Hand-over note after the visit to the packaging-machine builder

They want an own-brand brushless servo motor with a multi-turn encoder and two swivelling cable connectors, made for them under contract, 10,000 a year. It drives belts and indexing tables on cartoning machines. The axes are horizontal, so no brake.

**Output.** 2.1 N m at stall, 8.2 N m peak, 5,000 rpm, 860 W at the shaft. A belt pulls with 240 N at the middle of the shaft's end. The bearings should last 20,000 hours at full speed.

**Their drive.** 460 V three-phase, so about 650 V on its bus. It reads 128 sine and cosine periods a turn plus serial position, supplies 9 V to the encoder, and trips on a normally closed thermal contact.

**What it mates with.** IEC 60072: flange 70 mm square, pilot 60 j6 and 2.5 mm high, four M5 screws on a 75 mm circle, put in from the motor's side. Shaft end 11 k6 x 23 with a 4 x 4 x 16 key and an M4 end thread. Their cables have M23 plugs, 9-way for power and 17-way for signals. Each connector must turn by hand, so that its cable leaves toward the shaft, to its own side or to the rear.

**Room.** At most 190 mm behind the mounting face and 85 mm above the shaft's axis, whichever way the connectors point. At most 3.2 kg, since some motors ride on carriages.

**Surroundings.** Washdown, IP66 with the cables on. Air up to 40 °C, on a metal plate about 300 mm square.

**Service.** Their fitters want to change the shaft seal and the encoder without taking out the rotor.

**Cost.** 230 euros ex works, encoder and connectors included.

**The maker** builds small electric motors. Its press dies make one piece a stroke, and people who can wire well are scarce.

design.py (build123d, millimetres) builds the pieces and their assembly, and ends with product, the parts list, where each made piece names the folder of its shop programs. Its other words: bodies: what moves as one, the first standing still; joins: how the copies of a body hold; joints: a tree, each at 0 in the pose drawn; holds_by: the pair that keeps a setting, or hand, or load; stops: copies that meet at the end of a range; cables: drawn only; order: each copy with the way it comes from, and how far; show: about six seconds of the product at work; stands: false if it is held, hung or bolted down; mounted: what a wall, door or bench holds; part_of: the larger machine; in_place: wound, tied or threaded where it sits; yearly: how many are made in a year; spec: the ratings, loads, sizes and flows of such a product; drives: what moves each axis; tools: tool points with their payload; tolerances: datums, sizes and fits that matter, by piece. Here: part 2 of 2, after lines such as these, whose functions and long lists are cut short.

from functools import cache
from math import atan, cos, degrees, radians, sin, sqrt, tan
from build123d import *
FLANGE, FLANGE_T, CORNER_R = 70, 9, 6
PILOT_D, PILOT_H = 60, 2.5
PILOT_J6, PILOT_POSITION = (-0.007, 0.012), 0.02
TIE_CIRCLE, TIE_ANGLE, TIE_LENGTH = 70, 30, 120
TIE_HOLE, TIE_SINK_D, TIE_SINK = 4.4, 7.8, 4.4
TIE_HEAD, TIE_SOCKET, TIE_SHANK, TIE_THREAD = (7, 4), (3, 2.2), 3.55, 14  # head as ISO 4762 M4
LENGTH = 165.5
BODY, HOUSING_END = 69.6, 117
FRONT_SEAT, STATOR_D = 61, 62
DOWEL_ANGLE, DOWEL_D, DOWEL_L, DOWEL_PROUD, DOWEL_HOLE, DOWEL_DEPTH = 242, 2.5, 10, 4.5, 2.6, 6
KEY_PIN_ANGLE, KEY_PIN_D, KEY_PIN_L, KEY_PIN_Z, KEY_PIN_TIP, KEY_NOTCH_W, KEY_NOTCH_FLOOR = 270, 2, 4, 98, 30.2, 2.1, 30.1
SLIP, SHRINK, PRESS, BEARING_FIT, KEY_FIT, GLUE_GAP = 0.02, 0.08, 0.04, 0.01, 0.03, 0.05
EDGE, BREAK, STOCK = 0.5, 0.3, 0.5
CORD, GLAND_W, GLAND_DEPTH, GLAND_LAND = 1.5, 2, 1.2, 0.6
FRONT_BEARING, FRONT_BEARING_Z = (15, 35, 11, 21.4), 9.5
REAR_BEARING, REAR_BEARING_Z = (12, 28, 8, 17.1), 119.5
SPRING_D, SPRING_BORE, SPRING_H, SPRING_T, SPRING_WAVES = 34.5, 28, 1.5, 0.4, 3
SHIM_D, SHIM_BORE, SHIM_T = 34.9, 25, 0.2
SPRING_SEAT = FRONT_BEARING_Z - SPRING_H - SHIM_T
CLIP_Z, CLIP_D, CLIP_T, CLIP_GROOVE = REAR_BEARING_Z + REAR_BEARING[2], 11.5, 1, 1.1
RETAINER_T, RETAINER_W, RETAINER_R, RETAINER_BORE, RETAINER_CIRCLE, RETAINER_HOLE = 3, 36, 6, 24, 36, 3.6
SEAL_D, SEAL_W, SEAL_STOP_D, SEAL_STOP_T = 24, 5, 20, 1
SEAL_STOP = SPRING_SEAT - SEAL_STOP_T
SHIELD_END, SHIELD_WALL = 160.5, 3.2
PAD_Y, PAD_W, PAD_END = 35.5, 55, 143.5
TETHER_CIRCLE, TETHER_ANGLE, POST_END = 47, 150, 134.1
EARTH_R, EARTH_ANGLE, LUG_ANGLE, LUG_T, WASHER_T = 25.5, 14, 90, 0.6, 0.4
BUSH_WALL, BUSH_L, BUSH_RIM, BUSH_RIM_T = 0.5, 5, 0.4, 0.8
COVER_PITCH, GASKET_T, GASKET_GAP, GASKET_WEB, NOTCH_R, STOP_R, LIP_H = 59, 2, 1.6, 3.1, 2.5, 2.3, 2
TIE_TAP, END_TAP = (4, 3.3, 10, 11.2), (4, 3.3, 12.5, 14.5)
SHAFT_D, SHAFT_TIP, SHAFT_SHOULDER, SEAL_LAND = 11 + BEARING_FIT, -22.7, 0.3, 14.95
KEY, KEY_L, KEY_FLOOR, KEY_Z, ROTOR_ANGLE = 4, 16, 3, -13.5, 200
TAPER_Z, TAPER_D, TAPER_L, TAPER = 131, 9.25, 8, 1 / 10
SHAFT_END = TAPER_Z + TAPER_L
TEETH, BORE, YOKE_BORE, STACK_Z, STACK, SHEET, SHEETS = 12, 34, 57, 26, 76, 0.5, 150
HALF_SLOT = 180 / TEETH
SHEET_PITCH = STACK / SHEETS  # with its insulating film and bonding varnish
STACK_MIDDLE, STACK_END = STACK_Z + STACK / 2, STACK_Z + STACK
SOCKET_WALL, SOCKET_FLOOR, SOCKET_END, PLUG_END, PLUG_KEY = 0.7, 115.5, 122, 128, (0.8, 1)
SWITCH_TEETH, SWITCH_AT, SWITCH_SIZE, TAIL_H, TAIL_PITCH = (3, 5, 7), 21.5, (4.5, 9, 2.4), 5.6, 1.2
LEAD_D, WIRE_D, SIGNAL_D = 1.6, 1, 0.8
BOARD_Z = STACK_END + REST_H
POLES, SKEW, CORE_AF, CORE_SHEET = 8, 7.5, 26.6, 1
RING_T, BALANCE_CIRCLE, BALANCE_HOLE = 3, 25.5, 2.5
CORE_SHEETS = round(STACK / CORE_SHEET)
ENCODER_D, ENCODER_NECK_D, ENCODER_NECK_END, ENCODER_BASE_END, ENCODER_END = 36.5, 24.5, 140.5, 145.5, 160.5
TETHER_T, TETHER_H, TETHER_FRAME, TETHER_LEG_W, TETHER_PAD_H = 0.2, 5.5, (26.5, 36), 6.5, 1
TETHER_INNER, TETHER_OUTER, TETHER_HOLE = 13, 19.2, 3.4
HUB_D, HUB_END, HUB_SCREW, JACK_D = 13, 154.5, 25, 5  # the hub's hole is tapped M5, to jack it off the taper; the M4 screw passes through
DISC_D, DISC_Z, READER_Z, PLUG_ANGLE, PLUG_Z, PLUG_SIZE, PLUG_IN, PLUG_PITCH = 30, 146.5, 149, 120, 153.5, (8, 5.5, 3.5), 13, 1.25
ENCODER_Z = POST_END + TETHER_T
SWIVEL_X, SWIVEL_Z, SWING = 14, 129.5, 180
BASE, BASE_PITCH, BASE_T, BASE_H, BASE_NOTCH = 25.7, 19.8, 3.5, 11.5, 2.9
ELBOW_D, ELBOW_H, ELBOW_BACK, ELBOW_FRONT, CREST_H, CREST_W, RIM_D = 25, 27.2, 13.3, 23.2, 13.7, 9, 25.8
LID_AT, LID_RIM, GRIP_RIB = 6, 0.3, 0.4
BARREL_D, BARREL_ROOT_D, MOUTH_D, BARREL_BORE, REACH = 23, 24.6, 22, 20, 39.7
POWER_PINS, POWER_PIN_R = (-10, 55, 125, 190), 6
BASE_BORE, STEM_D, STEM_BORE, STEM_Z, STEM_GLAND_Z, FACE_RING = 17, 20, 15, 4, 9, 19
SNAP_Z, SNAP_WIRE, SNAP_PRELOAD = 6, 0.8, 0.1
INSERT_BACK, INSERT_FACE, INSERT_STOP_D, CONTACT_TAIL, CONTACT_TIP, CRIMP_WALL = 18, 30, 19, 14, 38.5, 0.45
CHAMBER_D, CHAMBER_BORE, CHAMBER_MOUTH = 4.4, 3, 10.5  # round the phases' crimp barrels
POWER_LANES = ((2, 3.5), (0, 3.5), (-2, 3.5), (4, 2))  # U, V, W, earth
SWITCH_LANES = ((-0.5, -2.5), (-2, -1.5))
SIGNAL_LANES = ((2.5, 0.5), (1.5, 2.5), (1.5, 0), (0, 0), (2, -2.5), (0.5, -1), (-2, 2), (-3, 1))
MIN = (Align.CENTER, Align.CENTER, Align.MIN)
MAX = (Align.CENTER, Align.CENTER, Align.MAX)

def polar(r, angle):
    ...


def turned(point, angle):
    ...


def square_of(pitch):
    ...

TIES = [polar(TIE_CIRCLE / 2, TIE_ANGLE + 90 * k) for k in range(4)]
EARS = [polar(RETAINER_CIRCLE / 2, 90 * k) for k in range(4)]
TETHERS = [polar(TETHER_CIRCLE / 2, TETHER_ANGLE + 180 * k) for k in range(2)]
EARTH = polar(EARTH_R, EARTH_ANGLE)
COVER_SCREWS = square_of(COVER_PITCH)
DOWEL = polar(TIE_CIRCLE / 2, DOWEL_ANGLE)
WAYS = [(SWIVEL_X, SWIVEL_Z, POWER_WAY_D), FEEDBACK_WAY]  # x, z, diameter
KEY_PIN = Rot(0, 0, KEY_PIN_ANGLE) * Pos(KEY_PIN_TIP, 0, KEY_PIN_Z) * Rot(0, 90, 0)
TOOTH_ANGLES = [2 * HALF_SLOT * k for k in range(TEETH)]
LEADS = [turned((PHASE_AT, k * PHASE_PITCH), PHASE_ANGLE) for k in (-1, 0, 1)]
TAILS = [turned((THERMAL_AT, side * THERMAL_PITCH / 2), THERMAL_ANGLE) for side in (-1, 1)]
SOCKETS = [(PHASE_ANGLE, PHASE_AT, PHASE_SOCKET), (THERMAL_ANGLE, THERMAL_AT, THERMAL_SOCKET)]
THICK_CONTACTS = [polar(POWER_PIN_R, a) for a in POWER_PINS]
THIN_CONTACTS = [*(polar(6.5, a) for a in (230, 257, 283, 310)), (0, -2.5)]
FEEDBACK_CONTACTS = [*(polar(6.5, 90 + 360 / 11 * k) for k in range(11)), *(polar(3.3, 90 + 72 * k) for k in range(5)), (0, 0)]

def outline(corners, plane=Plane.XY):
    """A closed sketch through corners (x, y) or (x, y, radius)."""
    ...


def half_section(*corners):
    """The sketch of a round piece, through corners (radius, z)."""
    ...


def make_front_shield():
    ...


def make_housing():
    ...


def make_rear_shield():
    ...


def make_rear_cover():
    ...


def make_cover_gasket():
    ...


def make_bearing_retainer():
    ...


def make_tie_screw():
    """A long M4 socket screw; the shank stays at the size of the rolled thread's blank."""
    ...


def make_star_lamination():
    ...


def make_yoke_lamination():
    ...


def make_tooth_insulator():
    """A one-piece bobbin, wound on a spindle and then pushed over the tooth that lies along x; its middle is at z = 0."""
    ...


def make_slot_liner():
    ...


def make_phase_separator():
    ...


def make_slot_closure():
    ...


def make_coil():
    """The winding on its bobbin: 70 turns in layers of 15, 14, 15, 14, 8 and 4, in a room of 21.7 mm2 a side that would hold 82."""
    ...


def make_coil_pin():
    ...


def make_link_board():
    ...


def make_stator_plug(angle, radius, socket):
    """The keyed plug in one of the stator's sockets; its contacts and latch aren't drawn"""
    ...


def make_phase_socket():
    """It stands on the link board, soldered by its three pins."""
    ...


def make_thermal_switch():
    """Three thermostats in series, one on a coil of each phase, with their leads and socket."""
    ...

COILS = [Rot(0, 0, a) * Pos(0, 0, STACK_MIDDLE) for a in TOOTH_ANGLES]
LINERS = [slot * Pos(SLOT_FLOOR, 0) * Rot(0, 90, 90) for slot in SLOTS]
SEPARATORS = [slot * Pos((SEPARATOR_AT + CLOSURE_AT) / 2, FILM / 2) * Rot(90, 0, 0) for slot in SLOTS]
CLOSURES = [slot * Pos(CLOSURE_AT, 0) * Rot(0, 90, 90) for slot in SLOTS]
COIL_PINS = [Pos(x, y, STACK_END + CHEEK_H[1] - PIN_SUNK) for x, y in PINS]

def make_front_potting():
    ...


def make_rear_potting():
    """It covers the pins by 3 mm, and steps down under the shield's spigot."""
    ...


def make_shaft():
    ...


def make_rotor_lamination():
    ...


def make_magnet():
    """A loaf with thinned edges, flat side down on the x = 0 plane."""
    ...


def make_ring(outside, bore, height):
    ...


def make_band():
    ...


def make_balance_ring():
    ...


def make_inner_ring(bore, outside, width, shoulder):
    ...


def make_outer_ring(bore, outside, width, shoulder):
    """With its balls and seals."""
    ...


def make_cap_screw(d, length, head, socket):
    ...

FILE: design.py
def make_button_screw(length):
    with BuildPart() as screw:
        revolve(half_section((0, -length), (1.15, -length), (1.5, 0.35 - length), (1.5, 0), (2.85, 0), (2.85, 0.3), (2.3, 1.1, 2), (1.3, 1.65), (0, 1.65)))
        with BuildSketch(Plane.XY.offset(1.65)):
            RegularPolygon(1, 6, major_radius=False)
        extrude(amount=-1.1, mode=Mode.SUBTRACT)
    return screw.part


def make_cover_screw():
    with BuildPart() as screw:
        revolve(half_section((0, -10), (1.2, -10), (1.5, -9.7), (1.5, -1.86), (3.36, 0), (0, 0)))
        with BuildSketch():
            RegularPolygon(1, 6, major_radius=False)
        extrude(amount=-1.3, mode=Mode.SUBTRACT)
    return screw.part


def make_o_ring(bore):
    with BuildPart() as ring:
        Torus((bore + CORD) / 2, CORD / 2)
    return ring.part


def make_key():
    with BuildPart() as key:
        with BuildSketch(Plane.ZX):
            SlotOverall(KEY_L, KEY)
        extrude(amount=KEY)
        chamfer(key.edges().group_by(Axis.Y)[-1], 0.2)
    return key.part


def make_shaft_seal():
    """The sprung lip and the open side face outward, to the oil or water; the room between it and the second lip is packed with grease."""
    land, rim, web = SEAL_LAND / 2, SEAL_D / 2, SEAL_W - 1.4
    with BuildPart() as seal:
        revolve(half_section((land - 0.05, SEAL_W), (rim - 0.4, SEAL_W), (rim + 0.1, SEAL_W - 0.9), (rim + 0.1, 0, 0.3), (rim - 1.3, 0), (rim - 1.3, web, 0.4),
                             (land + 1.6, web, 0.4), (land + 1.6, 0.6), (land + 0.5, 0.6), (land - 0.15, 1.5), (land + 0.7, web), (land - 0.05, SEAL_W - 0.3)))
    return seal.part


def make_dowel(d, length):
    with BuildPart() as dowel:
        Cylinder(d / 2, length, align=MIN)
        chamfer(dowel.edges().filter_by(GeomType.CIRCLE), 0.1 * d)
    return dowel.part


def make_wave_spring():
    """As fitted, with its crests drawn 0.1 into the bearing."""
    rise, steps = (SPRING_H + 0.1 - SPRING_T) / 2, 12 * SPRING_WAVES
    with BuildPart() as spring:
        for first in range(0, steps, 6):
            sections = []
            for k in range(first, first + 7):
                z = rise * (1 - cos(radians(30 * k)))
                section = half_section((SPRING_BORE / 2, z), (SPRING_D / 2, z), (SPRING_D / 2, z + SPRING_T), (SPRING_BORE / 2, z + SPRING_T))
                sections.append(section.rotate(Axis.Z, 360 / steps * k))
            loft(sections)
    return spring.part


def make_circlip():
    with BuildPart() as clip:
        with BuildSketch():
            with Locations((0, -0.4)):
                Circle(CLIP_D / 2 + 1.4)
            with Locations((-2.1, 7.2), (2.1, 7.2)):
                Circle(1.7)
                Circle(0.85, mode=Mode.SUBTRACT)
            Circle(CLIP_D / 2, mode=Mode.SUBTRACT)
            Rectangle(1, CLIP_D, align=(Align.CENTER, Align.MIN), mode=Mode.SUBTRACT)
        extrude(amount=CLIP_T)
    return clip.part


def make_earth_lug():
    """Its crimp barrel points along x."""
    with BuildPart() as lug:
        with BuildSketch():
            Circle(3)
            Rectangle(6, 3, align=(Align.MIN, Align.CENTER))
            Circle(1.6, mode=Mode.SUBTRACT)
        extrude(amount=LUG_T)
        with BuildSketch(Plane.YZ.offset(4.5)):
            with Locations((0, 1.6)):
                Circle(1.5)
                Circle(0.9, mode=Mode.SUBTRACT)
        extrude(amount=4)
    return lug.part


def make_bush(hole, length=BUSH_L):
    """Keeps leads off the edges of a hole; its rim lies on z = 0."""
    seat, bore, rim = (hole - GLUE_GAP) / 2, hole / 2 - BUSH_WALL, hole / 2 + BUSH_RIM
    with BuildPart() as bush:
        revolve(half_section((bore, -length, 0.2), (seat - 0.2, -length), (seat, EDGE - length), (seat, 0), (rim, 0),
                             (rim, BUSH_RIM_T), (bore, BUSH_RIM_T, 0.5)))
    return bush.part


def make_toothed_washer():
    with BuildPart() as washer:
        with BuildSketch():
            Circle(3)
            Circle(1.6, mode=Mode.SUBTRACT)
            with PolarLocations(3, 9):
                Rectangle(1.2, 0.5, mode=Mode.SUBTRACT)
        extrude(amount=WASHER_T)
    return washer.part


# Encoder, a bought unit

def make_encoder_base():
    """The bearing housing. It rides on the hub and touches nothing of the motor; two pads on its neck take the tether."""
    with BuildPart() as base:
        revolve(half_section((0, ENCODER_Z), (ENCODER_NECK_D / 2, ENCODER_Z), (ENCODER_NECK_D / 2, ENCODER_NECK_END), (ENCODER_D / 2, ENCODER_NECK_END),
                             (ENCODER_D / 2, ENCODER_BASE_END), (0, ENCODER_BASE_END)))
        with Locations((0, 0, ENCODER_Z)):
            Box(TETHER_LEG_W, 2 * TETHER_INNER, TETHER_PAD_H, align=MIN)
        Cylinder(HUB_D / 2 + 0.03, ENCODER_END, align=MIN, mode=Mode.SUBTRACT)
    return base.part


def make_encoder_tether():
    """A frame of spring strip on four folded legs: those on the posts give along x, those on the encoder along y, and none gives in twist."""
    (bore, outside), top = TETHER_FRAME, POST_END + TETHER_H
    with BuildPart() as tether:
        with BuildSketch(Plane.XY.offset(top)):
            Circle(outside / 2)
            Rectangle(2 * TETHER_OUTER, TETHER_LEG_W)
            Circle(bore / 2, mode=Mode.SUBTRACT)
            Rectangle(TETHER_LEG_W, bore)
            Rectangle(TETHER_LEG_W, 2 * TETHER_INNER, mode=Mode.SUBTRACT)
        extrude(amount=-TETHER_T)
        with Locations(*[(side * (TETHER_OUTER + TETHER_T / 2), 0, top) for side in (-1, 1)]):
            Box(TETHER_T, TETHER_LEG_W, TETHER_H, align=MAX)
        with Locations(*[(0, side * (TETHER_INNER + TETHER_T / 2), top) for side in (-1, 1)]):
            Box(TETHER_LEG_W, TETHER_T, top - ENCODER_Z, align=MAX)
        with BuildSketch(Plane.XY.offset(POST_END)):
            SlotCenterToCenter(TETHER_CIRCLE, TETHER_LEG_W)
            Rectangle(2 * TETHER_OUTER, TETHER_LEG_W, mode=Mode.SUBTRACT)
            with PolarLocations(TETHER_CIRCLE / 2, 2):
                Circle(TETHER_HOLE / 2, mode=Mode.SUBTRACT)
        extrude(amount=TETHER_T)
    return tether.part


def make_encoder_hub():
    start = TAPER_Z + 1
    with BuildPart() as hub:
        revolve(half_section(((TAPER_D - TAPER) / 2, start), (HUB_D / 2 + 1.5, start), (HUB_D / 2 + 1.5, POST_END - 0.1), (HUB_D / 2, POST_END - 0.1),
                             (HUB_D / 2, ENCODER_BASE_END + 0.1), (HUB_D / 2 + 2, ENCODER_BASE_END + 0.1), (HUB_D / 2 + 2, DISC_Z), (HUB_D / 2, DISC_Z),
                             (HUB_D / 2, HUB_END), (JACK_D / 2, HUB_END), (JACK_D / 2, SHAFT_END + 1), ((TAPER_D - TAPER * (TAPER_L + 1)) / 2, SHAFT_END + 1)))
    return hub.part


def make_code_disc():
    return make_ring(DISC_D, HUB_D, 1)


def make_encoder_board():
    """With the read head over the disc and the socket, which opens along x."""
    length, width, height = PLUG_SIZE
    with BuildPart() as board:
        Cylinder(ENCODER_D / 2 - 1.2, 1.6, align=MIN)
        Hole(HUB_D / 2 + 1)
        with Locations((-DISC_D / 2 + 2.5, 0)):
            Box(4, 7, 1, align=MAX)
        with Locations((0, 12, 1.6), (0, -12, 1.6)):
            Box(7, 5, 1.2, align=MIN)
        with Locations((PLUG_IN + 1, 0, 1.6)):
            Box(4, width + 1.6, PLUG_Z + height / 2 + 0.8 - READER_Z - 1.6, align=MIN)
        add(plug_body(PLUG_Z - READER_Z), mode=Mode.SUBTRACT)
    return board.part


def plug_body(z):
    length, width, height = PLUG_SIZE
    with BuildPart() as plug:
        with Locations((PLUG_IN + length / 2, 0, z)):
            Box(length, width, height)
            with Locations((0, width / 4, height / 2)):
                Box(length, 1, 0.8)  # polarising rib
    return plug.part


def make_encoder_plug():
    return plug_body(0)


def make_encoder_cap():
    inside = ENCODER_D / 2 - 1.2
    with BuildPart() as cap:
        revolve(half_section((inside, ENCODER_BASE_END), (ENCODER_D / 2, ENCODER_BASE_END), (ENCODER_D / 2, ENCODER_END, 1.5), (4.5, ENCODER_END),
                             (4.5, ENCODER_END - 1.2), (inside, ENCODER_END - 1.2)))
        with Locations((ENCODER_D / 2, 0, PLUG_Z)):
            Box(8, PLUG_SIZE[1] + 2, PLUG_SIZE[2] + 2, mode=Mode.SUBTRACT)
    return cap.part


# Connectors, bought units

def make_connector_base(way):
    """way: the sense in which its elbow swings, 1 or -1."""
    with BuildPart() as base:
        with BuildSketch():
            RectangleRounded(BASE, BASE, 2.5)
        extrude(amount=BASE_H)
        chamfer(base.edges().group_by(Axis.Z)[-1], 0.6)
        for x, y in square_of(BASE_PITCH):
            with BuildSketch(Plane.XY.offset(BASE_T)):
                with Locations((2 * x, 2 * y)):
                    RectangleRounded(BASE_PITCH + 2 * BASE_NOTCH, BASE_PITCH + 2 * BASE_NOTCH, BASE_NOTCH)
            extrude(amount=BASE_H, mode=Mode.SUBTRACT)
        with Locations(*square_of(BASE_PITCH)):
            Hole(1.35)
        socket, low, high = STEM_D / 2 + 0.03, SNAP_Z - SNAP_WIRE / 2 - 0.02, SNAP_Z + SNAP_WIRE / 2 + 0.02
        groove = (STEM_D + SNAP_WIRE) / 2  # the snap ring springs against its bare floor, which carries the cable's screen to the frame
        revolve(half_section((0, 0), (BASE_BORE / 2, 0), (BASE_BORE / 2, STEM_Z), (socket, STEM_Z), (socket, low), (groove, low),
                             (groove, high), (socket, high), (socket, BASE_H - EDGE), (socket + EDGE, BASE_H), (0, BASE_H)), mode=Mode.SUBTRACT)
        revolve(half_section((FACE_RING / 2 - 0.25, 0), (FACE_RING / 2 + GLAND_W - 0.25, 0), (FACE_RING / 2 + GLAND_W - 0.25, GLAND_DEPTH),
                             (FACE_RING / 2 - 0.25, GLAND_DEPTH)), mode=Mode.SUBTRACT)
        # The track of the elbow's stop lug
        track = half_section((BASE_BORE / 2 - 1, STEM_Z - 1.6), (socket, STEM_Z - 1.6), (socket, STEM_Z), (BASE_BORE / 2 - 1, STEM_Z))
        revolve(track.rotate(Axis.Z, min(0, way * SWING) - 10), revolution_arc=SWING + 20, mode=Mode.SUBTRACT)
    return base.part


def make_connector_elbow():
    r, face = ELBOW_D / 2, Plane((0, -ELBOW_FRONT, ELBOW_H), x_dir=(1, 0, 0), z_dir=(0, -1, 0))
    with BuildPart() as elbow:
        # The head: round below, with ribbed shoulders and a flat crest; rounded behind so that it clears its neighbour
        shoulder = [(r, 0), (r - 0.6, 4.5), (r - 2.5, 8), (r - 5, 11), (CREST_W / 2, CREST_H)]
        with BuildSketch(face):
            with BuildLine():
                Polyline(*shoulder, *[(-x, y) for x, y in shoulder[::-1]])
                ThreePointArc((-r, 0), (0, -r), (r, 0))
            make_face()
            with Locations(*[(side * (x0 + x1) / 2, (y0 + y1) / 2) for side in (-1, 1) for (x0, y0), (x1, y1) in zip(shoulder[1:], shoulder[2:])]):
                Circle(GRIP_RIB)
        extrude(amount=-ELBOW_FRONT - ELBOW_BACK - 1)
        # The rim of its back lid, and the crest's blend into the collar
        with BuildSketch(face.offset(-ELBOW_FRONT - LID_AT)):
            lid = [(r - 0.3, 0), *((x + LID_RIM + 0.1, y + LID_RIM) for x, y in shoulder[1:])]
            Polygon(*lid, *[(-x, y) for x, y in lid[::-1]], align=None)
        extrude(amount=LID_AT - ELBOW_BACK - 1)
        with BuildSketch(Plane.YZ):
            with Locations((-ELBOW_FRONT, ELBOW_H)):
                Polygon((0, RIM_D / 2 - 1.5), (7, CREST_H + 1), (0, CREST_H + 1), align=None)
        extrude(amount=r, both=True, mode=Mode.SUBTRACT)
        with BuildSketch():
            Circle(ELBOW_BACK)
            Rectangle(ELBOW_D + 1, ELBOW_FRONT - 1, align=(Align.CENTER, Align.MAX))
        extrude(amount=2 * ELBOW_H, mode=Mode.INTERSECT)
        with BuildSketch(face):
            Circle(RIM_D / 2)
        extrude(amount=-3)
        # Neck and stem, with the swivel's grooves for snap ring and O-ring, and its stop lug
        stem, gland, neck = STEM_D / 2, STEM_D / 2 + 0.03 - GLAND_DEPTH, r - 0.2
        low, high = SNAP_Z - SNAP_WIRE / 2, SNAP_Z + SNAP_WIRE / 2
        revolve(half_section((0, STEM_Z), (stem - 0.3, STEM_Z), (stem, STEM_Z + 0.3), (stem, low), (stem - SNAP_WIRE, low),
                             (stem - SNAP_WIRE, high), (stem, high), (stem, STEM_GLAND_Z - 1),
                             (gland, STEM_GLAND_Z - 1), (gland, STEM_GLAND_Z + 1), (stem, STEM_GLAND_Z + 1), (stem, BASE_H + 0.05),
                             (neck, BASE_H + 0.05), (neck, BASE_H + 1.4), (neck - 0.5, BASE_H + 1.9), (neck, BASE_H + 2.4), (neck, ELBOW_H), (0, ELBOW_H)))
        lug = half_section((BASE_BORE / 2, STEM_Z - 1.4), (stem - 0.3, STEM_Z - 1.4), (stem - 0.3, STEM_Z), (BASE_BORE / 2, STEM_Z))
        revolve(lug.rotate(Axis.Z, -10), revolution_arc=20)
        # A pad on each flank, with the dimple that stakes the barrel
        with BuildSketch(Plane.YZ):
            with Locations((-11, ELBOW_H - 1.5)):
                RectangleRounded(9, 10, 1.5)
        extrude(amount=r + 0.2, both=True)
        with Locations(*[Location((side * (r - 0.6), -13, ELBOW_H - 1), (0, side * 90, 0)) for side in (-1, 1)]):
            Cone(0.4, 1.6, 1, align=MIN, mode=Mode.SUBTRACT)
        # The way for the leads, and the insert's seat with its shoulder
        Cylinder(STEM_BORE / 2, ELBOW_H, align=MIN, mode=Mode.SUBTRACT)
        for d, depth in ((INSERT_STOP_D, ELBOW_FRONT + STEM_BORE / 2 + 0.5), (BARREL_BORE, ELBOW_FRONT - INSERT_BACK)):
            with BuildSketch(face):
                Circle(d / 2)
            extrude(amount=-depth, mode=Mode.SUBTRACT)
    return elbow.part


def make_snap_ring():
    """An open wire ring, drawn free; fitted, it stands half in the stem's groove and half in the socket's, so that a pull can't cam it shut."""
    with BuildPart() as ring:
        with BuildSketch(Plane.XZ):
            with Locations((STEM_D / 2 + SNAP_PRELOAD, 0)):
                Circle(SNAP_WIRE / 2)
        revolve(revolution_arc=335)
    return ring.part


def make_connector_barrel():
    """Along z, measured from the swivel axis. M23 x 1 thread with three quick-lock flats."""
    with BuildPart() as barrel:
        revolve(half_section((BARREL_BORE / 2, ELBOW_FRONT), (BARREL_ROOT_D / 2, ELBOW_FRONT), (BARREL_ROOT_D / 2, ELBOW_FRONT + 2.5), (BARREL_D / 2, ELBOW_FRONT + 4.5),
                             (BARREL_D / 2, REACH - 6), (MOUTH_D / 2, REACH - 5.5), (MOUTH_D / 2, REACH - 0.3), (MOUTH_D / 2 - 0.3, REACH),
                             (BARREL_BORE / 2, REACH)))
        with Locations((0, 0, ELBOW_FRONT + 5)):
            with PolarLocations(MOUTH_D / 2 + 1.05, 3, start_angle=30):
                Box(2, 10, REACH, align=MIN, mode=Mode.SUBTRACT)
    return barrel.part


def make_insert(thick, thin, sleeve):
    """The contact carrier; sleeve: how far its shroud stands before its face. The first thick contact is earth."""
    r = BARREL_BORE / 2
    with BuildPart() as insert:
        revolve(half_section((0, INSERT_BACK), (r, INSERT_BACK), (r, INSERT_FACE + sleeve), (r - 1, INSERT_FACE + sleeve), (r - 1, INSERT_FACE), (0, INSERT_FACE)))
        with Locations((0, r - 1.2, INSERT_FACE)):
            Box(1.6, 1.4, sleeve, align=MIN)  # polarising key
        for spots, d in ((thick, 2), (thin, 1)):
            if spots:
                with Locations(*spots):
                    Cylinder(d / 2, INSERT_FACE, align=MIN, mode=Mode.SUBTRACT)
        # A chamber behind each phase insulates its crimp barrel from the earthed shell
        for x, y in thick[1:]:
            with Locations((x, y, CHAMBER_MOUTH)):
                Cylinder(CHAMBER_D / 2, INSERT_BACK - CHAMBER_MOUTH, align=MIN)
                Cylinder(CHAMBER_BORE / 2, INSERT_BACK - CHAMBER_MOUTH, align=MIN, mode=Mode.SUBTRACT)
    return insert.part


def make_contact(d, tip):
    """A crimp pin, with its barrel behind the insert."""
    with BuildPart() as contact:
        revolve(half_section((0, CONTACT_TAIL), (d / 2 + CRIMP_WALL, CONTACT_TAIL), (d / 2 + CRIMP_WALL, INSERT_BACK), (d / 2, INSERT_BACK),
                             (d / 2, tip, 0.4 * d), (0, tip)))
    return contact.part


def make_earth_spring():
    """Its sleeve grips the earth contact, and its leaf, along x, is drawn 0.3 into the elbow's bare bore: the shell is earthed without the swivel."""
    grip, reach, strip = 1 + CRIMP_WALL, INSERT_STOP_D / 2 - POWER_PIN_R + 0.3, 0.3
    with BuildPart() as spring:
        with Locations((0, 0, INSERT_BACK)):
            Cylinder(grip + strip, 1.5, align=MAX)
            Cylinder(grip, 1.5, align=MAX, mode=Mode.SUBTRACT)
        leaf = [(grip + strip, INSERT_BACK), (reach, CONTACT_TAIL - 1), (reach - 0.8, CONTACT_TAIL - 2.5)]
        extrude(outline([*leaf, *((x - strip + 0.05, z) for x, z in leaf[::-1])], Plane.XZ), amount=0.7, both=True)
    return spring.part


# Places in the product: the motor lies on its side with the shaft toward -y

MOTOR = Location(Plane((0, 0, FLANGE / 2), x_dir=(-1, 0, 0), z_dir=(0, 1, 0)))
ROTOR = MOTOR * Rot(0, 0, ROTOR_ANGLE)
POWER, FEEDBACK = (Pos(side * SWIVEL_X, SWIVEL_Z, FLANGE / 2 + PAD_Y) for side in (-1, 1))
BARREL = Pos(0, 0, ELBOW_H) * Rot(90, 0, 0)
PLUG, TETHER = MOTOR * Rot(0, 0, PLUG_ANGLE), MOTOR * Rot(0, 0, TETHER_ANGLE)
LUG = MOTOR * Pos(*EARTH, POST_END) * Rot(0, 0, LUG_ANGLE)
BUSHES = [MOTOR * Pos(x, PAD_Y, z) * Rot(-90, 0, 0) for x, z, d in WAYS]
FORWARD = Rot(180, 0, 0)  # turns a screw's head toward the shaft
CORE = [Pos(0, 0, STACK_Z + k * CORE_SHEET) if k < CORE_SHEETS / 2 else Pos(0, 0, STACK_Z + (k + 1) * CORE_SHEET) * Rot(0, 180, 0) for k in range(CORE_SHEETS)]
MAGNETS = [Rot(0, 0, 360 / POLES * k + SKEW * (0.5 - row)) * Pos(CORE_AF / 2, 0, STACK_Z + row * STACK / 2) for row in (0, 1) for k in range(POLES)]
GLAND_Z = GLAND_LAND + GLAND_W / 2

if __name__ == "__main__":
    star, yoke, core, magnet, ring = make_star_lamination(), make_yoke_lamination(), make_rotor_lamination(), make_magnet(), make_balance_ring()
    tie_screw, seat_screw = make_tie_screw(), make_cap_screw(2.5, 8, 4.5, 2)
    retainer_screw, post_screw, cover_screw = make_button_screw(10), make_button_screw(6), make_cover_screw()
    elbow, barrel, face_ring, swivel_ring = make_connector_elbow(), make_connector_barrel(), make_o_ring(FACE_RING), make_o_ring(STEM_D - 2 * CORD)
    snap_ring, dowel = make_snap_ring(), make_dowel(DOWEL_D, DOWEL_L)
    thick, thin, fine = make_contact(2, CONTACT_TIP), make_contact(1, CONTACT_TIP - 4), make_contact(1, CONTACT_TIP - 1.5)
    assembly = Compound(children=[
        MOTOR * make_housing(),  # Housing-1
        MOTOR * make_front_shield(),  # Front shield-1
        MOTOR * make_rear_shield(),  # Rear shield-1
        MOTOR * make_rear_cover(),  # Rear cover-1
        MOTOR * Pos(0, 0, SHIELD_END - (GASKET_T - GASKET_GAP) / 2) * make_cover_gasket(),  # Cover gasket-1
        MOTOR * Pos(0, 0, FLANGE_T + GLAND_Z) * make_o_ring(FRONT_SEAT - 2 * CORD),  # Front O-ring-1
        MOTOR * Pos(0, 0, HOUSING_END - GLAND_Z) * make_o_ring(STATOR_D - 2 * CORD),  # Rear O-ring-1
        *[MOTOR * Pos(x, y, TIE_SINK) * FORWARD * tie_screw for x, y in TIES],  # Tie screw
        *[MOTOR * Pos(x, y, LENGTH - 0.04) * cover_screw for x, y in COVER_SCREWS],  # Cover screw
        *[MOTOR * Pos(*DOWEL, z) * dowel for z in (FLANGE_T - DOWEL_PROUD, HOUSING_END + DOWEL_PROUD - DOWEL_L)],  # Dowel
        MOTOR * KEY_PIN * make_dowel(KEY_PIN_D, KEY_PIN_L),  # Stator pin-1
        *[MOTOR * Pos(0, 0, STACK_Z + k * SHEET_PITCH) * star for k in range(SHEETS)],  # Star lamination
        *[MOTOR * Pos(0, 0, STACK_Z + k * SHEET_PITCH) * yoke for k in range(SHEETS)],  # Yoke lamination
        *[MOTOR * place * make_tooth_insulator() for place in COILS],  # Tooth insulator
        *[MOTOR * place * make_slot_liner() for place in LINERS],  # Slot liner
        *[MOTOR * place * make_coil() for place in COILS],  # Coil
        *[MOTOR * place * make_phase_separator() for place in SEPARATORS],  # Phase separator
        *[MOTOR * place * make_slot_closure() for place in CLOSURES],  # Slot closure
        *[MOTOR * place * make_coil_pin() for place in COIL_PINS],  # Coil pin
        MOTOR * make_thermal_switch(),  # Thermal switch-1
        MOTOR * Pos(0, 0, BOARD_Z) * make_link_board(),  # Link board-1
        MOTOR * make_phase_socket(),  # Phase socket-1
        MOTOR * make_stator_plug(*SOCKETS[0]),  # Phase plug-1
        MOTOR * make_stator_plug(*SOCKETS[1]),  # Thermal plug-1
        MOTOR * make_front_potting(),  # Front potting-1
        MOTOR * make_rear_potting(),  # Rear potting-1
        ROTOR * make_shaft(),  # Shaft-1
        ROTOR * Pos(0, KEY_FLOOR, KEY_Z) * make_key(),  # Key-1
        *[ROTOR * place * core for place in CORE],  # Rotor lamination
        *[ROTOR * place * magnet for place in MAGNETS],  # Magnet
        *[ROTOR * Pos(0, 0, z) * ring for z in (STACK_Z - RING_T, STACK_END)],  # Balance ring
        ROTOR * Pos(0, 0, STACK_Z - RING_T) * make_band(),  # Magnet band-1
        MOTOR * Pos(0, 0, FRONT_BEARING_Z) * make_inner_ring(*FRONT_BEARING),  # Front bearing inner-1
        MOTOR * Pos(0, 0, FRONT_BEARING_Z) * make_outer_ring(*FRONT_BEARING),  # Front bearing outer-1
        MOTOR * Pos(0, 0, REAR_BEARING_Z) * make_inner_ring(*REAR_BEARING),  # Rear bearing inner-1
        MOTOR * Pos(0, 0, REAR_BEARING_Z) * make_outer_ring(*REAR_BEARING),  # Rear bearing outer-1
        MOTOR * Pos(0, 0, SPRING_SEAT) * make_ring(SHIM_D, SHIM_BORE, SHIM_T),  # Spring shim-1
        MOTOR * Pos(0, 0, SPRING_SEAT + SHIM_T) * make_wave_spring(),  # Wave spring-1
        MOTOR * Pos(0, 0, SEAL_STOP - SEAL_W) * make_shaft_seal(),  # Shaft seal-1
        ROTOR * Pos(0, 0, CLIP_Z) * make_circlip(),  # Circlip-1
        MOTOR * Pos(0, 0, CLIP_Z) * make_bearing_retainer(),  # Bearing retainer-1
        *[MOTOR * Pos(x, y, CLIP_Z + RETAINER_T) * retainer_screw for x, y in EARS],  # Retainer screw
        TETHER * make_encoder_base(),  # Encoder base-1
        TETHER * make_encoder_tether(),  # Encoder tether-1
        ROTOR * make_encoder_hub(),  # Encoder hub-1
        ROTOR * Pos(0, 0, DISC_Z) * make_code_disc(),  # Code disc-1
        PLUG * Pos(0, 0, READER_Z) * make_encoder_board(),  # Encoder board-1
        PLUG * make_encoder_cap(),  # Encoder cap-1
        PLUG * Pos(0, 0, PLUG_Z) * make_encoder_plug(),  # Encoder plug-1
        ROTOR * Pos(0, 0, HUB_END) * make_cap_screw(4, HUB_SCREW, 7, 3),  # Encoder screw-1
        *[MOTOR * Pos(x, y, ENCODER_Z) * post_screw for x, y in TETHERS],  # Tether screw
        LUG * make_earth_lug(),  # Earth lug-1
        LUG * Pos(0, 0, LUG_T) * make_toothed_washer(),  # Toothed washer-1
        LUG * Pos(0, 0, LUG_T + WASHER_T) * make_cap_screw(3, 6, 5.5, 2.5),  # Earth screw-1

        BUSHES[0] * make_bush(WAYS[0][2]),  # Power lead bush-1
        BUSHES[1] * make_bush(WAYS[1][2]),  # Lead bush-1
        POWER * make_connector_base(-1),  # Power base-1
        POWER * elbow,  # Power elbow-1
        POWER * BARREL * barrel,  # Power barrel-1
        POWER * BARREL * make_insert(THICK_CONTACTS, THIN_CONTACTS, REACH - INSERT_FACE - 0.5),  # Power insert-1
        *[POWER * BARREL * Pos(x, y) * thick for x, y in THICK_CONTACTS],  # Power contact
        *[POWER * BARREL * Pos(x, y) * thin for x, y in THIN_CONTACTS],  # Auxiliary contact
        POWER * BARREL * Pos(*THICK_CONTACTS[0]) * Rot(0, 0, POWER_PINS[0]) * make_earth_spring(),  # Earth spring-1
        FEEDBACK * make_connector_base(1),  # Feedback base-1
        FEEDBACK * elbow,  # Feedback elbow-1
        FEEDBACK * BARREL * barrel,  # Feedback barrel-1
        FEEDBACK * BARREL * make_insert([], FEEDBACK_CONTACTS, 3),  # Feedback insert-1
        *[FEEDBACK * BARREL * Pos(x, y) * fine for x, y in FEEDBACK_CONTACTS],  # Feedback contact
        *[place * Pos(0, 0, GLAND_DEPTH / 2) * face_ring for place in (POWER, FEEDBACK)],  # Flange O-ring
        *[place * Pos(0, 0, STEM_GLAND_Z) * swivel_ring for place in (POWER, FEEDBACK)],  # Swivel O-ring
        *[place * Pos(0, 0, SNAP_Z) * snap_ring for place in (POWER, FEEDBACK)],  # Snap ring
        *[place * Pos(x, y, BASE_T) * seat_screw for place in (POWER, FEEDBACK) for x, y in square_of(BASE_PITCH)],  # Connector screw
    ])


def copies(name, count, first=1):
    return [f"{name}-{k}" for k in range(first, first + count)]


def one_by_one(names, way, travel):
    return [{"put": [name], "from": way, "travel": travel} for name in names]


def into_slots(name, travel):
    return [{"put": [f"{name}-{k}"], "from": along(*polar(1, a + HALF_SLOT), 0), "travel": travel} for k, a in enumerate(TOOTH_ANGLES, 1)]


def wound_bobbin(k):
    return {"group": f"coil {k}", "steps": [{"put": [f"Tooth insulator-{k}"]}, {"put": copies("Coil pin", 2, 2 * k - 1), "from": REAR, "travel": 5},
                                            {"put": [f"Coil-{k}"], "in_place": "wound"}]}


def wired_elbow(kind, k, insert, contacts):
    """On the bench: the contacts, crimped to their leads, go into the insert; plugs and leads are fed in at the mouth and out of the stem."""
    return [{"group": f"{kind.lower()} insert", "steps": [{"put": insert}, {"put": contacts, "from": REAR, "travel": 30}]},
            {"group": f"{kind.lower()} elbow", "steps": [{"put": [f"{kind} elbow-1", f"{kind} barrel-1"]},
                                                         {"put": [f"@{kind.lower()} insert"], "from": FRONT, "travel": 32},
                                                         *one_by_one([f"Swivel O-ring-{k}", f"Snap ring-{k}"], DOWN, 10)]}]


def chain(names, how):
    return [[a, b, how] for a, b in zip(names, names[1:])]


def at(x, y, z):
    """A point of the motor's frame in the product's."""
    return [round(v, 3) for v in (-x, z, y + FLANGE / 2)]


def along(x, y, z):
    """A direction of the motor's frame in the product's."""
    return [round(v, 3) for v in (-x, z, y)]


def lead(d, colour, start, side, lane, contact, ends=(CONTACT_TAIL,)):
    """From its start points, through the bush under a connector and up the swivel, to the crimp barrel of a contact."""
    body, (x, z, _), (dx, dz) = "power elbow" if side > 0 else "feedback elbow", WAYS[side < 0], lane
    return {"d": d, "finish": colour + " plastic", "through": [
        *(["frame", at(*point), along(*way)] for point, way in start),
        *(["frame", at(x + dx, y, z + dz), UP] for y in (PAD_Y - BUSH_L, PAD_Y)),
        [body, at(side * SWIVEL_X + dx, PAD_Y + BASE_H, SWIVEL_Z + dz), UP],
        *([body, at(side * SWIVEL_X - contact[0], PAD_Y + ELBOW_H + contact[1], SWIVEL_Z - end), FRONT] for end in ends)]}


def stator_wire(x, y):
    """Out of a stator plug, in a loop that lets the plug be drawn."""
    return [((x, y, PLUG_END), (0, 0, 1)), ((x, y + 5, PLUG_END + 8), (0, 1, 0))]


def encoder_wire(k):
    """Out of the plug's two rows, round the encoder's case and forward to the feedback connector."""
    across, row, out = (k // 2 - 1.5) * PLUG_PITCH, (k % 2 - 0.5) * PLUG_PITCH, PLUG_IN + PLUG_SIZE[0]
    return [((*turned((out, across), PLUG_ANGLE), PLUG_Z + row), (*polar(1, PLUG_ANGLE), 0)),
            ((*turned((out + 5 + row, across), PLUG_ANGLE), PLUG_Z - 6), (0, 0, -1))]


def thread(male, start, end):
    return {"male": male, "d": 4, "pitch": 0.7, "from": start, "to": end}


def made(folder, material, finish, **more):
    return {"folder": folder, "material": material, "finish": finish, **more}


def bought(name, material, finish, grams, **more):
    return {"bought": name, "material": material, "finish": finish, "grams": grams, **more}


FRONT, REAR, UP, DOWN = [0, -1, 0], [0, 1, 0], [0, 0, 1], [0, 0, -1]
STARS, YOKES, PLATES = copies("Star lamination", SHEETS), copies("Yoke lamination", SHEETS), copies("Rotor lamination", CORE_SHEETS)
POWER_CONTACTS, SIGNAL_CONTACTS = [*copies("Power contact", 4), *copies("Auxiliary contact", 5)], copies("Feedback contact", 17)
POWER_END = ["Power elbow-1", "Power barrel-1", "Power insert-1", "Earth spring-1", *POWER_CONTACTS]
FEEDBACK_END = ["Feedback elbow-1", "Feedback barrel-1", "Feedback insert-1", *SIGNAL_CONTACTS]
POTTINGS = ["Front potting-1", "Rear potting-1"]
ENCODER_PARTS = ["Encoder base-1", "Encoder tether-1", "Encoder hub-1", "Code disc-1", "Encoder board-1", "Encoder cap-1"]
ENCODER = "multi-turn optical encoder 36 mm, 128 sin/cos, 4096 turns, 9 V 60 mA, taper hub with M5 jacking thread, spring tether"
POWER_UNIT = "M23 angled receptacle shell for a power insert, 630 V 30 A"
FEEDBACK_UNIT = "M23 angled receptacle shell for a signal insert, 125 V 7 A"
POWER_INSERT = "M23 power insert, 9 ways, 630 V 30 A, with earthing spring"
SIGNALS = {1: "black", 2: "white", 3: "red", 4: "white", 5: "green", 6: "white", 11: "orange", 12: "white"}  # contact: colour
PLUG_WAY = along(*polar(PLUG_SIZE[0] - 1, PLUG_ANGLE), 0)
KEY_WAY = along(*polar(1, 90 + ROTOR_ANGLE), 0)

product = {
    "name": "Brushless servo motor, 70 mm flange, 2.1 N m",
    "yearly": 10000,
    "pieces": {
        "Housing": made("housing", "aluminium 6063-T6", "black paint"),
        "Front shield": made("front_shield", "aluminium A380", "aluminium"),
        "Rear shield": made("rear_shield", "aluminium A380", "black paint",
                            threads=[thread(False, [x, y, HOUSING_END], [x, y, HOUSING_END + TIE_TAP[2]]) for x, y in TIES]),
        "Rear cover": made("rear_cover", "aluminium A380", "black paint"),
        "Cover gasket": made("cover_gasket", "rubber FKM", "black rubber"),
        "Bearing retainer": made("bearing_retainer", "steel C45", "zinc steel"),
        "Tie screw": made("tie_screw", "bolt steel 23MnB4", "zinc steel", threads=[thread(True, [0, 0, TIE_THREAD - TIE_LENGTH], [0, 0, -TIE_LENGTH])]),
        "Shaft": made("shaft", "steel C45", "steel"),  # the seal's land is induction-hardened to 55 HRC, then ground
        "Star lamination": made("star_lamination", "electrical steel M400-50A", "steel"),  # fully processed, EN 10106
        "Yoke lamination": made("yoke_lamination", "electrical steel M400-50A", "steel"),  # fully processed, EN 10106
        "Rotor lamination": made("rotor_lamination", "steel DC01", "steel"),
        "Balance ring": made("balance_ring", "aluminium 6061-T6", "aluminium"),
        "Tooth insulator": made("tooth_insulator", "PPS-GF40", "#e6dcb4 plastic"),  # class H, and V0 by nature
        "Slot liner": made("slot_liner", "PEN", "#f2eee0 plastic"),
        "Phase separator": made("phase_separator", "PEN", "#f2eee0 plastic"),
        "Slot closure": made("slot_closure", "PEN", "#f2eee0 plastic"),
        "Link board": made("link_board", "FR4", "green"),
        # The coils are wound here from bought wire, and drawn as blocks with their two ends
        "Coil": bought("enamelled copper winding wire 0.45 mm grade 2 class H, 70 turns", "copper", "copper", 18),
        "Coil pin": bought("tinned bronze terminal pin 0.8 x 6, barbed to 0.9", "phosphor bronze", "tin", 0.02),
        "Thermal switch": bought("triple winding thermostat in series, normally closed, 140 C, 250 V 2 A, insulated for 3 kV, with keyed 2-way socket",
                                 "PBT-GF30", "white plastic", 3),
        "Thermal plug": bought("keyed latching crimp plug, 2 ways, 2.5 mm pitch, 150 C", "PA6-GF30 V0", "white plastic", 0.2),
        "Phase socket": bought("shrouded keyed board header, 3 ways, 4.2 mm pitch, 600 V 16 A, 150 C", "PA6-GF30 V0", "white plastic", 1.3),
        "Phase plug": bought("keyed latching crimp plug, 3 ways, 4.2 mm pitch, 600 V 16 A, 150 C", "PA6-GF30 V0", "white plastic", 1.2),
        # One vacuum fill of resin, which also runs through the slots, is drawn as its two ends
        "Front potting": bought("epoxy potting resin class H, front fill", "epoxy", "clear", 14),
        "Rear potting": bought("epoxy potting resin class H, rear fill", "epoxy", "clear", 24),
        "Magnet": bought("sintered NdFeB loaf magnet N42UH 38 x 10.5 x 3, nickel plated", "NdFeB", "nickel", 7.3),  # north and south in turn
        "Magnet band": bought("resin-impregnated glass banding tape 0.3 mm", "glass fibre", "#d9cf9a plastic", 4.5),
        "Key": bought("parallel key DIN 6885 A 4 x 4 x 16", "steel C45", "steel", 1.9),
        # Both bearings have FKM seals and high-temperature grease (HT), and are C3, for their press fit on a warm shaft; balls and seals are drawn as part of the outer ring
        "Front bearing inner": {"bought": "BEARING 6202 2RS C3 FKM HT", "material": "steel", "finish": "steel"},
        "Front bearing outer": {"bought": "BEARING 6202 2RS C3 FKM HT", "material": "steel", "finish": "steel"},
        "Rear bearing inner": {"bought": "BEARING 6001 2RS C3 FKM HT", "material": "steel", "finish": "steel"},
        "Rear bearing outer": {"bought": "BEARING 6001 2RS C3 FKM HT", "material": "steel", "finish": "steel"},
        "Wave spring": bought("wave spring washer 34.5 x 28 x 0.4, free height 3, 75 N at 1.5", "spring steel", "blackened steel", 1, flexible=True),
        "Spring shim": bought("shim ring DIN 988 25 x 35 x 0.2", "spring steel", "steel", 0.7),
        "Dowel": {"bought": "ISO2338 2.5x10"},
        "Stator pin": {"bought": "ISO2338 2x4"},
        "Circlip": bought("circlip DIN 471 12 x 1", "spring steel", "blackened steel", 0.5, flexible=True),
        "Snap ring": bought("round wire snap ring 20 x 0.8", "spring steel", "steel", 0.25, flexible=True),
        "Shaft seal": bought("radial shaft seal DIN 3760 AS 15 x 24 x 5 FKM, two lips, greased", "rubber FKM", "#5a1a26 rubber", 2.5),  # a wear part, changed from outside
        "Front O-ring": {"bought": "ORING 58x1.5", "material": "rubber FKM"},
        "Rear O-ring": {"bought": "ORING 59x1.5", "material": "rubber FKM"},
        "Flange O-ring": {"bought": "ORING 19x1.5", "material": "rubber FKM"},
        "Swivel O-ring": {"bought": "ORING 17x1.5", "material": "rubber FKM"},
        # All screws but the earth screw go in with thread locker, which no join lists; the tie screws take 1.6 N m, the retainer's 0.6
        "Encoder screw": {"bought": "ISO4762 M4x25"},  # at 1.6 N m; it only seats the self-holding taper, which carries the torque
        "Connector screw": {"bought": "ISO4762 M2.5x8", "finish": "blackened steel"},
        "Cover screw": {"bought": "ISO10642 M3x10", "finish": "blackened steel"},
        "Retainer screw": {"bought": "ISO7380 M3x10"},
        "Tether screw": {"bought": "ISO7380 M3x6"},
        "Earth screw": {"bought": "ISO4762 M3x6"},
        "Toothed washer": bought("toothed lock washer DIN 6798 A 3.2", "spring steel", "zinc steel", 0.05),
        "Earth lug": bought("ring terminal DIN 46234 3-1, tinned", "copper", "tin", 0.3),
        "Lead bush": bought("flanged insulating cable bush 9 x 8 x 5, PA66", "PA6", "white plastic", 0.1),
        "Power lead bush": bought("flanged insulating cable bush 15 x 14 x 5, PA66", "PA6", "white plastic", 0.2),
        "Encoder base": bought(ENCODER, "aluminium", "aluminium", 37),
        "Encoder tether": bought(ENCODER, "stainless spring steel 301", "steel", 1, flexible=True),  # its folds are drawn sharp, without their rivets
        "Encoder hub": bought(ENCODER, "stainless steel", "steel", 19),
        "Code disc": bought(ENCODER, "glass", "clear", 1.5),
        "Encoder board": bought(ENCODER, "FR4", "#1f7a3a plastic", 5),
        "Encoder cap": bought(ENCODER, "PBT-GF30", "dark grey plastic", 4.5),
        "Encoder plug": bought("keyed crimp plug, 2 x 4 ways, 1.25 mm pitch, 125 C", "PA6-GF30 V0", "white plastic", 0.4),
        # Each receptacle comes as a kit: flange, shell, snap ring, O-rings, insert and loose crimp contacts. The shell's back lid is drawn shut
        "Power base": bought("swivel flange for M23 receptacle, 25.7 square, 180 degrees left", "zinc", "black paint", 18),
        "Power elbow": bought(POWER_UNIT, "zinc", "black paint", 55),
        "Power barrel": bought(POWER_UNIT, "zinc", "nickel", 12),
        "Power insert": bought(POWER_INSERT, "PA6-GF30 V0", "#6a1a20 plastic", 5),
        "Earth spring": bought(POWER_INSERT, "phosphor bronze", "nickel", 0.05, flexible=True),
        "Power contact": bought("crimp pin contact 2 mm, 30 A", "brass", "gold", 0.8),
        "Auxiliary contact": bought("crimp pin contact 1 mm, 7 A, short", "brass", "gold", 0.2),
        "Feedback base": bought("swivel flange for M23 receptacle, 25.7 square, 180 degrees right", "zinc", "black paint", 18),
        "Feedback elbow": bought(FEEDBACK_UNIT, "zinc", "black paint", 55),
        "Feedback barrel": bought(FEEDBACK_UNIT, "zinc", "nickel", 12),
        "Feedback insert": bought("M23 signal insert, 17 ways, 125 V 7 A", "PA6-GF30 V0", "#dcd8b8 plastic", 5),
        "Feedback contact": bought("crimp pin contact 1 mm, 7 A", "brass", "gold", 0.2),
    },
    "bodies": {
        "frame": ["Housing-1"],
        "rotor": ["Shaft-1", "Key-1", *PLATES, *copies("Magnet", 2 * POLES), *copies("Balance ring", 2), "Magnet band-1", "Circlip-1",
                  "Front bearing inner-1", "Rear bearing inner-1", "Encoder hub-1", "Code disc-1", "Encoder screw-1"],
        "power elbow": [*POWER_END, "Swivel O-ring-1", "Snap ring-1"],
        "feedback elbow": [*FEEDBACK_END, "Swivel O-ring-2", "Snap ring-2"],
    },
    "joins": [
        *chain(STARS, "glue"), *chain(YOKES, "glue"), *chain(PLATES, "glue"),
        [STARS[0], YOKES[0], "press"], [STARS[-1], YOKES[-1], "press"],  # shrunk on, with the yoke at 190 C: 0.08 of play while hot
        *([yoke, "Housing-1", "press"] for yoke in YOKES),  # shrunk in, with the housing at 150 C
        *([pin, "Housing-1", "press"] for pin in (*copies("Dowel", 2), "Stator pin-1")),
        *([f"{piece}-{k}", f"Coil-{k}", "glue"] for piece in ("Tooth insulator", "Phase separator") for k in range(1, TEETH + 1)),
        *([f"Slot closure-{k}", f"Tooth insulator-{k}", "glue"] for k in range(1, TEETH + 1)),  # self-adhesive, in the bobbins' recesses
        *([piece, potting, "glue"] for name in ("Tooth insulator", "Slot liner") for piece in copies(name, TEETH) for potting in POTTINGS),
        *([f"Coil pin-{k + 1}", f"Tooth insulator-{k // 2 + 1}", "press"] for k in range(2 * TEETH)),
        *([f"Coil pin-{k + 1}", end, "solder"] for k in range(2 * TEETH) for end in (f"Coil-{k // 2 + 1}", "Link board-1")),
        ["Phase socket-1", "Link board-1", "solder"],
        *(["Thermal switch-1", f"Coil-{tooth + 1}", "glue"] for tooth in SWITCH_TEETH),
        *([potting, "Housing-1", "glue"] for potting in POTTINGS),
        *([ring, "Shaft-1", "press"] for ring in (*copies("Balance ring", 2), "Front bearing inner-1", "Rear bearing inner-1", "Key-1")),
        [PLATES[0], "Balance ring-1", "glue"], [PLATES[-1], "Balance ring-2", "glue"],
        *([plate, "Shaft-1", "glue"] for plate in PLATES),  # retaining compound takes up the tabs' play, since the torque reverses
        *([f"Magnet-{k + 1}", PLATES[-(k // POLES)], "glue"] for k in range(2 * POLES)),
        *([ring, "Magnet band-1", "glue"] for ring in copies("Balance ring", 2)),
        *([bush, "Rear shield-1", "glue"] for bush in ("Power lead bush-1", "Lead bush-1")),
        ["Snap ring-1", "Power elbow-1", "snap"], ["Snap ring-2", "Feedback elbow-1", "snap"],
        ["Circlip-1", "Shaft-1", "snap"], ["Shaft seal-1", "Front shield-1", "press"],
        # Contacts, inserts and plugs push in and latch
        *([contact, "Power insert-1", "press"] for contact in POWER_CONTACTS), *([contact, "Feedback insert-1", "press"] for contact in SIGNAL_CONTACTS),
        ["Power insert-1", "Power barrel-1", "press"], ["Feedback insert-1", "Feedback barrel-1", "press"],
        ["Encoder plug-1", "Encoder board-1", "press"], ["Phase plug-1", "Phase socket-1", "press"], ["Thermal plug-1", "Thermal switch-1", "press"],
    ],
    "joints": [
        {"name": "shaft", "type": "hinge", "on": "frame", "moves": "rotor", "at": at(0, 0, 0), "axis": FRONT},
        {"name": "power swivel", "type": "hinge", "on": "frame", "moves": "power elbow", "at": at(SWIVEL_X, PAD_Y + STEM_GLAND_Z, SWIVEL_Z), "axis": UP,
         "range": [-SWING, 0], "holds_by": ["Swivel O-ring-1", "Power base-1"]},
        {"name": "feedback swivel", "type": "hinge", "on": "frame", "moves": "feedback elbow", "at": at(-SWIVEL_X, PAD_Y + STEM_GLAND_Z, SWIVEL_Z), "axis": UP,
         "range": [0, SWING], "holds_by": ["Swivel O-ring-2", "Feedback base-1"]},
    ],
    "stops": [{"joint": f"{kind.lower()} swivel", "at": end, "between": [f"{kind} elbow-1", f"{kind} base-1"]}
              for kind, way in (("Power", -1), ("Feedback", 1)) for end in (0, way * SWING)],
    # 4 x 70 turns a phase, 5.3 ohms, on 0.48 mWb a tooth, four pole pairs. Hot, 2.8 A (crest) give 2.1 N m; the teeth saturate, so 8.2 N m take 13.1 A.
    "drives": [{"joint": "shaft", "by": ["Coil-1", "Magnet-1"], "rated": 2.1, "peak": 8.2, "speed": 30000, "brake": False}],
    "tools": [{"on": "Shaft-1", "at": at(0, 0, SHAFT_TIP / 2), "payload_kg": 24}],  # no payload, but the radial rating of 240 N
    # Supply, all from the drive in its cabinet, which also holds the fuses, the emergency stop and safe torque off:
    #   460 V three-phase, 2.8 A at stall, 13.1 A peak: power contacts A, B, C - 0.75 mm2 leads U, V, W - phase plug and socket - link board - coils, in star
    #   protective earth: power contact D - 0.75 mm2 lead, green and yellow - ring lug on the rear shield, and D - earth spring - the elbow's shell
    #     F and G are for a brake, which isn't fitted
    #   9 V, 60 mA: feedback contacts 11, 12 - encoder plug; sine on 1, 2, cosine on 3, 4 and data on 5, 6 go back
    #     the eight wires are four twisted pairs, drawn side by side
    #   thermal input, 24 V, 10 mA: feedback contacts 13, 14 - thermal plug - a switch on each phase, in series; any one trips the drive at 140 C
    "cables": [
        *(lead(LEAD_D, colour, stator_wire(x, y), 1, lane, contact, (CHAMBER_MOUTH, CONTACT_TAIL))
          for colour, (x, y), lane, contact in zip(("brown", "black", "blue"), LEADS, POWER_LANES, THICK_CONTACTS[::-1])),
        lead(LEAD_D, "green", [((*(a + b for a, b in zip(EARTH, polar(7, LUG_ANGLE))), POST_END + 1.6), (*polar(1, LUG_ANGLE), 0))],
             1, POWER_LANES[3], THICK_CONTACTS[0]),
        *(lead(WIRE_D, "white", stator_wire(x, y), -1, lane, contact)
          for (x, y), lane, contact in zip(TAILS, SWITCH_LANES, FEEDBACK_CONTACTS[12:14])),
        *(lead(SIGNAL_D, colour, encoder_wire(k), -1, SIGNAL_LANES[k], FEEDBACK_CONTACTS[contact - 1])
          for k, (contact, colour) in enumerate(SIGNALS.items())),
    ],
    "order": [
        {"group": "yoke", "steps": one_by_one(YOKES, REAR, 2)},  # each pack is stacked on a mandrel and baked under pressure
        *(wound_bobbin(k) for k in range(1, TEETH + 1)),
        {"group": "board", "steps": [{"put": ["Link board-1"]}, {"put": ["Phase socket-1"], "from": REAR, "travel": 5}]},
        {"group": "housing", "steps": [{"put": ["Housing-1"]}, {"put": ["Stator pin-1"], "from": DOWN, "travel": 8}]},
        {"group": "stator", "steps": [
            *one_by_one(STARS, REAR, 2),
            *({"put": [f"@coil {k}"], "from": along(*polar(1, a), 0), "travel": 14} for k, a in enumerate(TOOTH_ANGLES, 1)),
            *into_slots("Phase separator", 14),
            *into_slots("Slot closure", 5),
            {"put": ["@yoke"], "from": REAR, "travel": 100},
            {"put": ["Thermal switch-1"], "from": REAR, "travel": 8},
            {"put": ["@board"], "from": REAR, "travel": 16},
            {"put": ["@housing"], "from": FRONT, "travel": 110},
            {"put": copies("Slot liner", TEETH), "from": FRONT, "travel": 100},  # front end up: they stand on the bobbins' lips until the resin has set
            {"put": POTTINGS, "in_place": "poured"},
            {"put": ["Dowel-1"], "from": FRONT, "travel": 10},
            {"put": ["Dowel-2"], "from": REAR, "travel": 15}]},
        {"group": "rotor", "steps": [
            {"put": ["Shaft-1"]},
            *one_by_one(["Balance ring-1", *PLATES, "Balance ring-2"], REAR, 116),
            *({"put": [f"Magnet-{k + 1}"], "from": along(*polar(1, ROTOR_ANGLE + 360 / POLES * k + SKEW * (0.5 - k // POLES)), 0), "travel": 8} for k in range(2 * POLES)),
            {"put": ["Magnet band-1"], "in_place": "wound"},
            {"put": ["Front bearing inner-1", "Front bearing outer-1"], "from": FRONT, "travel": 46}]},
        {"group": "rear end", "steps": [{"put": ["Rear shield-1"]}, {"put": ["Rear O-ring-1"], "from": FRONT, "travel": 8}]},
        {"group": "front end", "steps": [
            {"put": ["Front shield-1"]},
            *one_by_one(["Spring shim-1", "Wave spring-1"], REAR, 15),
            {"put": ["Front O-ring-1"], "from": REAR, "travel": 12}]},
        {"group": "encoder", "steps": [{"put": ENCODER_PARTS}]},
        *wired_elbow("Power", 1, ["Power insert-1", "Earth spring-1"], POWER_CONTACTS),
        *wired_elbow("Feedback", 2, ["Feedback insert-1"], SIGNAL_CONTACTS),
        {"put": ["@rotor"]},  # upright in the nest's collet, with the shaft's tip on the anvil
        {"put": ["@stator"], "from": REAR, "travel": 135},  # lowered on guide posts, which take the magnets' pull, until the nest centres the housing's front seat
        {"put": ["@rear end"], "from": REAR, "travel": 45},
        {"put": ["Rear bearing inner-1", "Rear bearing outer-1"], "from": REAR, "travel": 45},  # pressed by its inner ring, while the front bearing is still free
        *one_by_one(["Circlip-1", "Bearing retainer-1"], REAR, 40),
        {"put": copies("Retainer screw", 4), "from": REAR, "travel": 45},
        {"put": ["@front end"], "from": FRONT, "travel": 200},  # out of the nest; a mandrel on the encoder's taper keeps the rotor centred
        {"put": copies("Tie screw", 4), "from": FRONT, "travel": 240},
        {"put": ["Power lead bush-1", "Lead bush-1"], "from": UP, "travel": 8},
        {"put": copies("Flange O-ring", 2), "from": UP, "travel": 5},
        {"put": ["Power base-1", "Feedback base-1"], "from": UP, "travel": 10},
        {"put": copies("Connector screw", 8), "from": UP, "travel": 18},
        *one_by_one(["@power elbow", "@feedback elbow"], UP, 42),  # their plugs and the lug go ahead, through flange and bush
        {"put": ["Phase plug-1", "Thermal plug-1"], "from": REAR, "travel": 50},
        *one_by_one(["Earth lug-1", "Toothed washer-1", "Earth screw-1"], REAR, 40),
        {"put": ["@encoder"], "from": REAR, "travel": 255},
        {"put": ["Encoder screw-1"], "from": REAR, "travel": 270},
        {"put": copies("Tether screw", 2), "from": REAR, "travel": 270},  # tightened last, where the taper has put the tether's feet
        {"put": ["Encoder plug-1"], "path": [PLUG_WAY, [0, 30, 0]]},
        # Commutation: direct current from U to V and W locks the rotor, and the angle that the encoder then reads is stored in its memory
        {"put": ["Cover gasket-1"], "from": REAR, "travel": 280},
        {"put": ["Rear cover-1"], "from": REAR, "travel": 295},
        {"put": copies("Cover screw", 4), "from": REAR, "travel": 315},
        {"put": ["Shaft seal-1"], "from": FRONT, "travel": 225},
        {"put": ["Key-1"], "from": KEY_WAY, "travel": 6},
    ],
    "show": [
        {"move": {"power swivel": -SWING, "feedback swivel": SWING}, "seconds": 1.2},
        {"move": {"shaft": 90}, "seconds": 0.5},
        {"move": {"shaft": -90}, "seconds": 0.7},
        {"move": {"shaft": 1080}, "seconds": 2.6, "steady": True},
        {"move": {"power swivel": 0, "feedback swivel": 0}, "seconds": 1.2},
    ],
    "stands": False,
    "mounted": ["Front shield-1"],
    "part_of": "servo axis of a machine",
    # The pilot is fine-turned to the j6 of IEC 60072, true to the bearing's seat
    "tolerances": {"Front shield": {"features": [{"at": [PILOT_D / 2, 0, -PILOT_H / 2], "size": list(PILOT_J6), "position": PILOT_POSITION}]}},
    "spec": {
        "size": [FLANGE, LENGTH - SHAFT_TIP, FLANGE / 2 + PAD_Y + ELBOW_H + CREST_H + LID_RIM],
        "grams": 2600,
        "volts": 460, "watts": 860, "ip": 66,  # watts at the shaft; sealed once both cable plugs are on
        "mates": [["Front shield-1", "PCD 75"], ["Shaft-1", "M4"]],
        "loads": [{"on": "Shaft-1", "newtons": 240, "way": [0, 0, -1], "at": at(0, 0, SHAFT_TIP / 2)}, {"joint": "shaft", "newton_metres": 8.2}],
    },
}
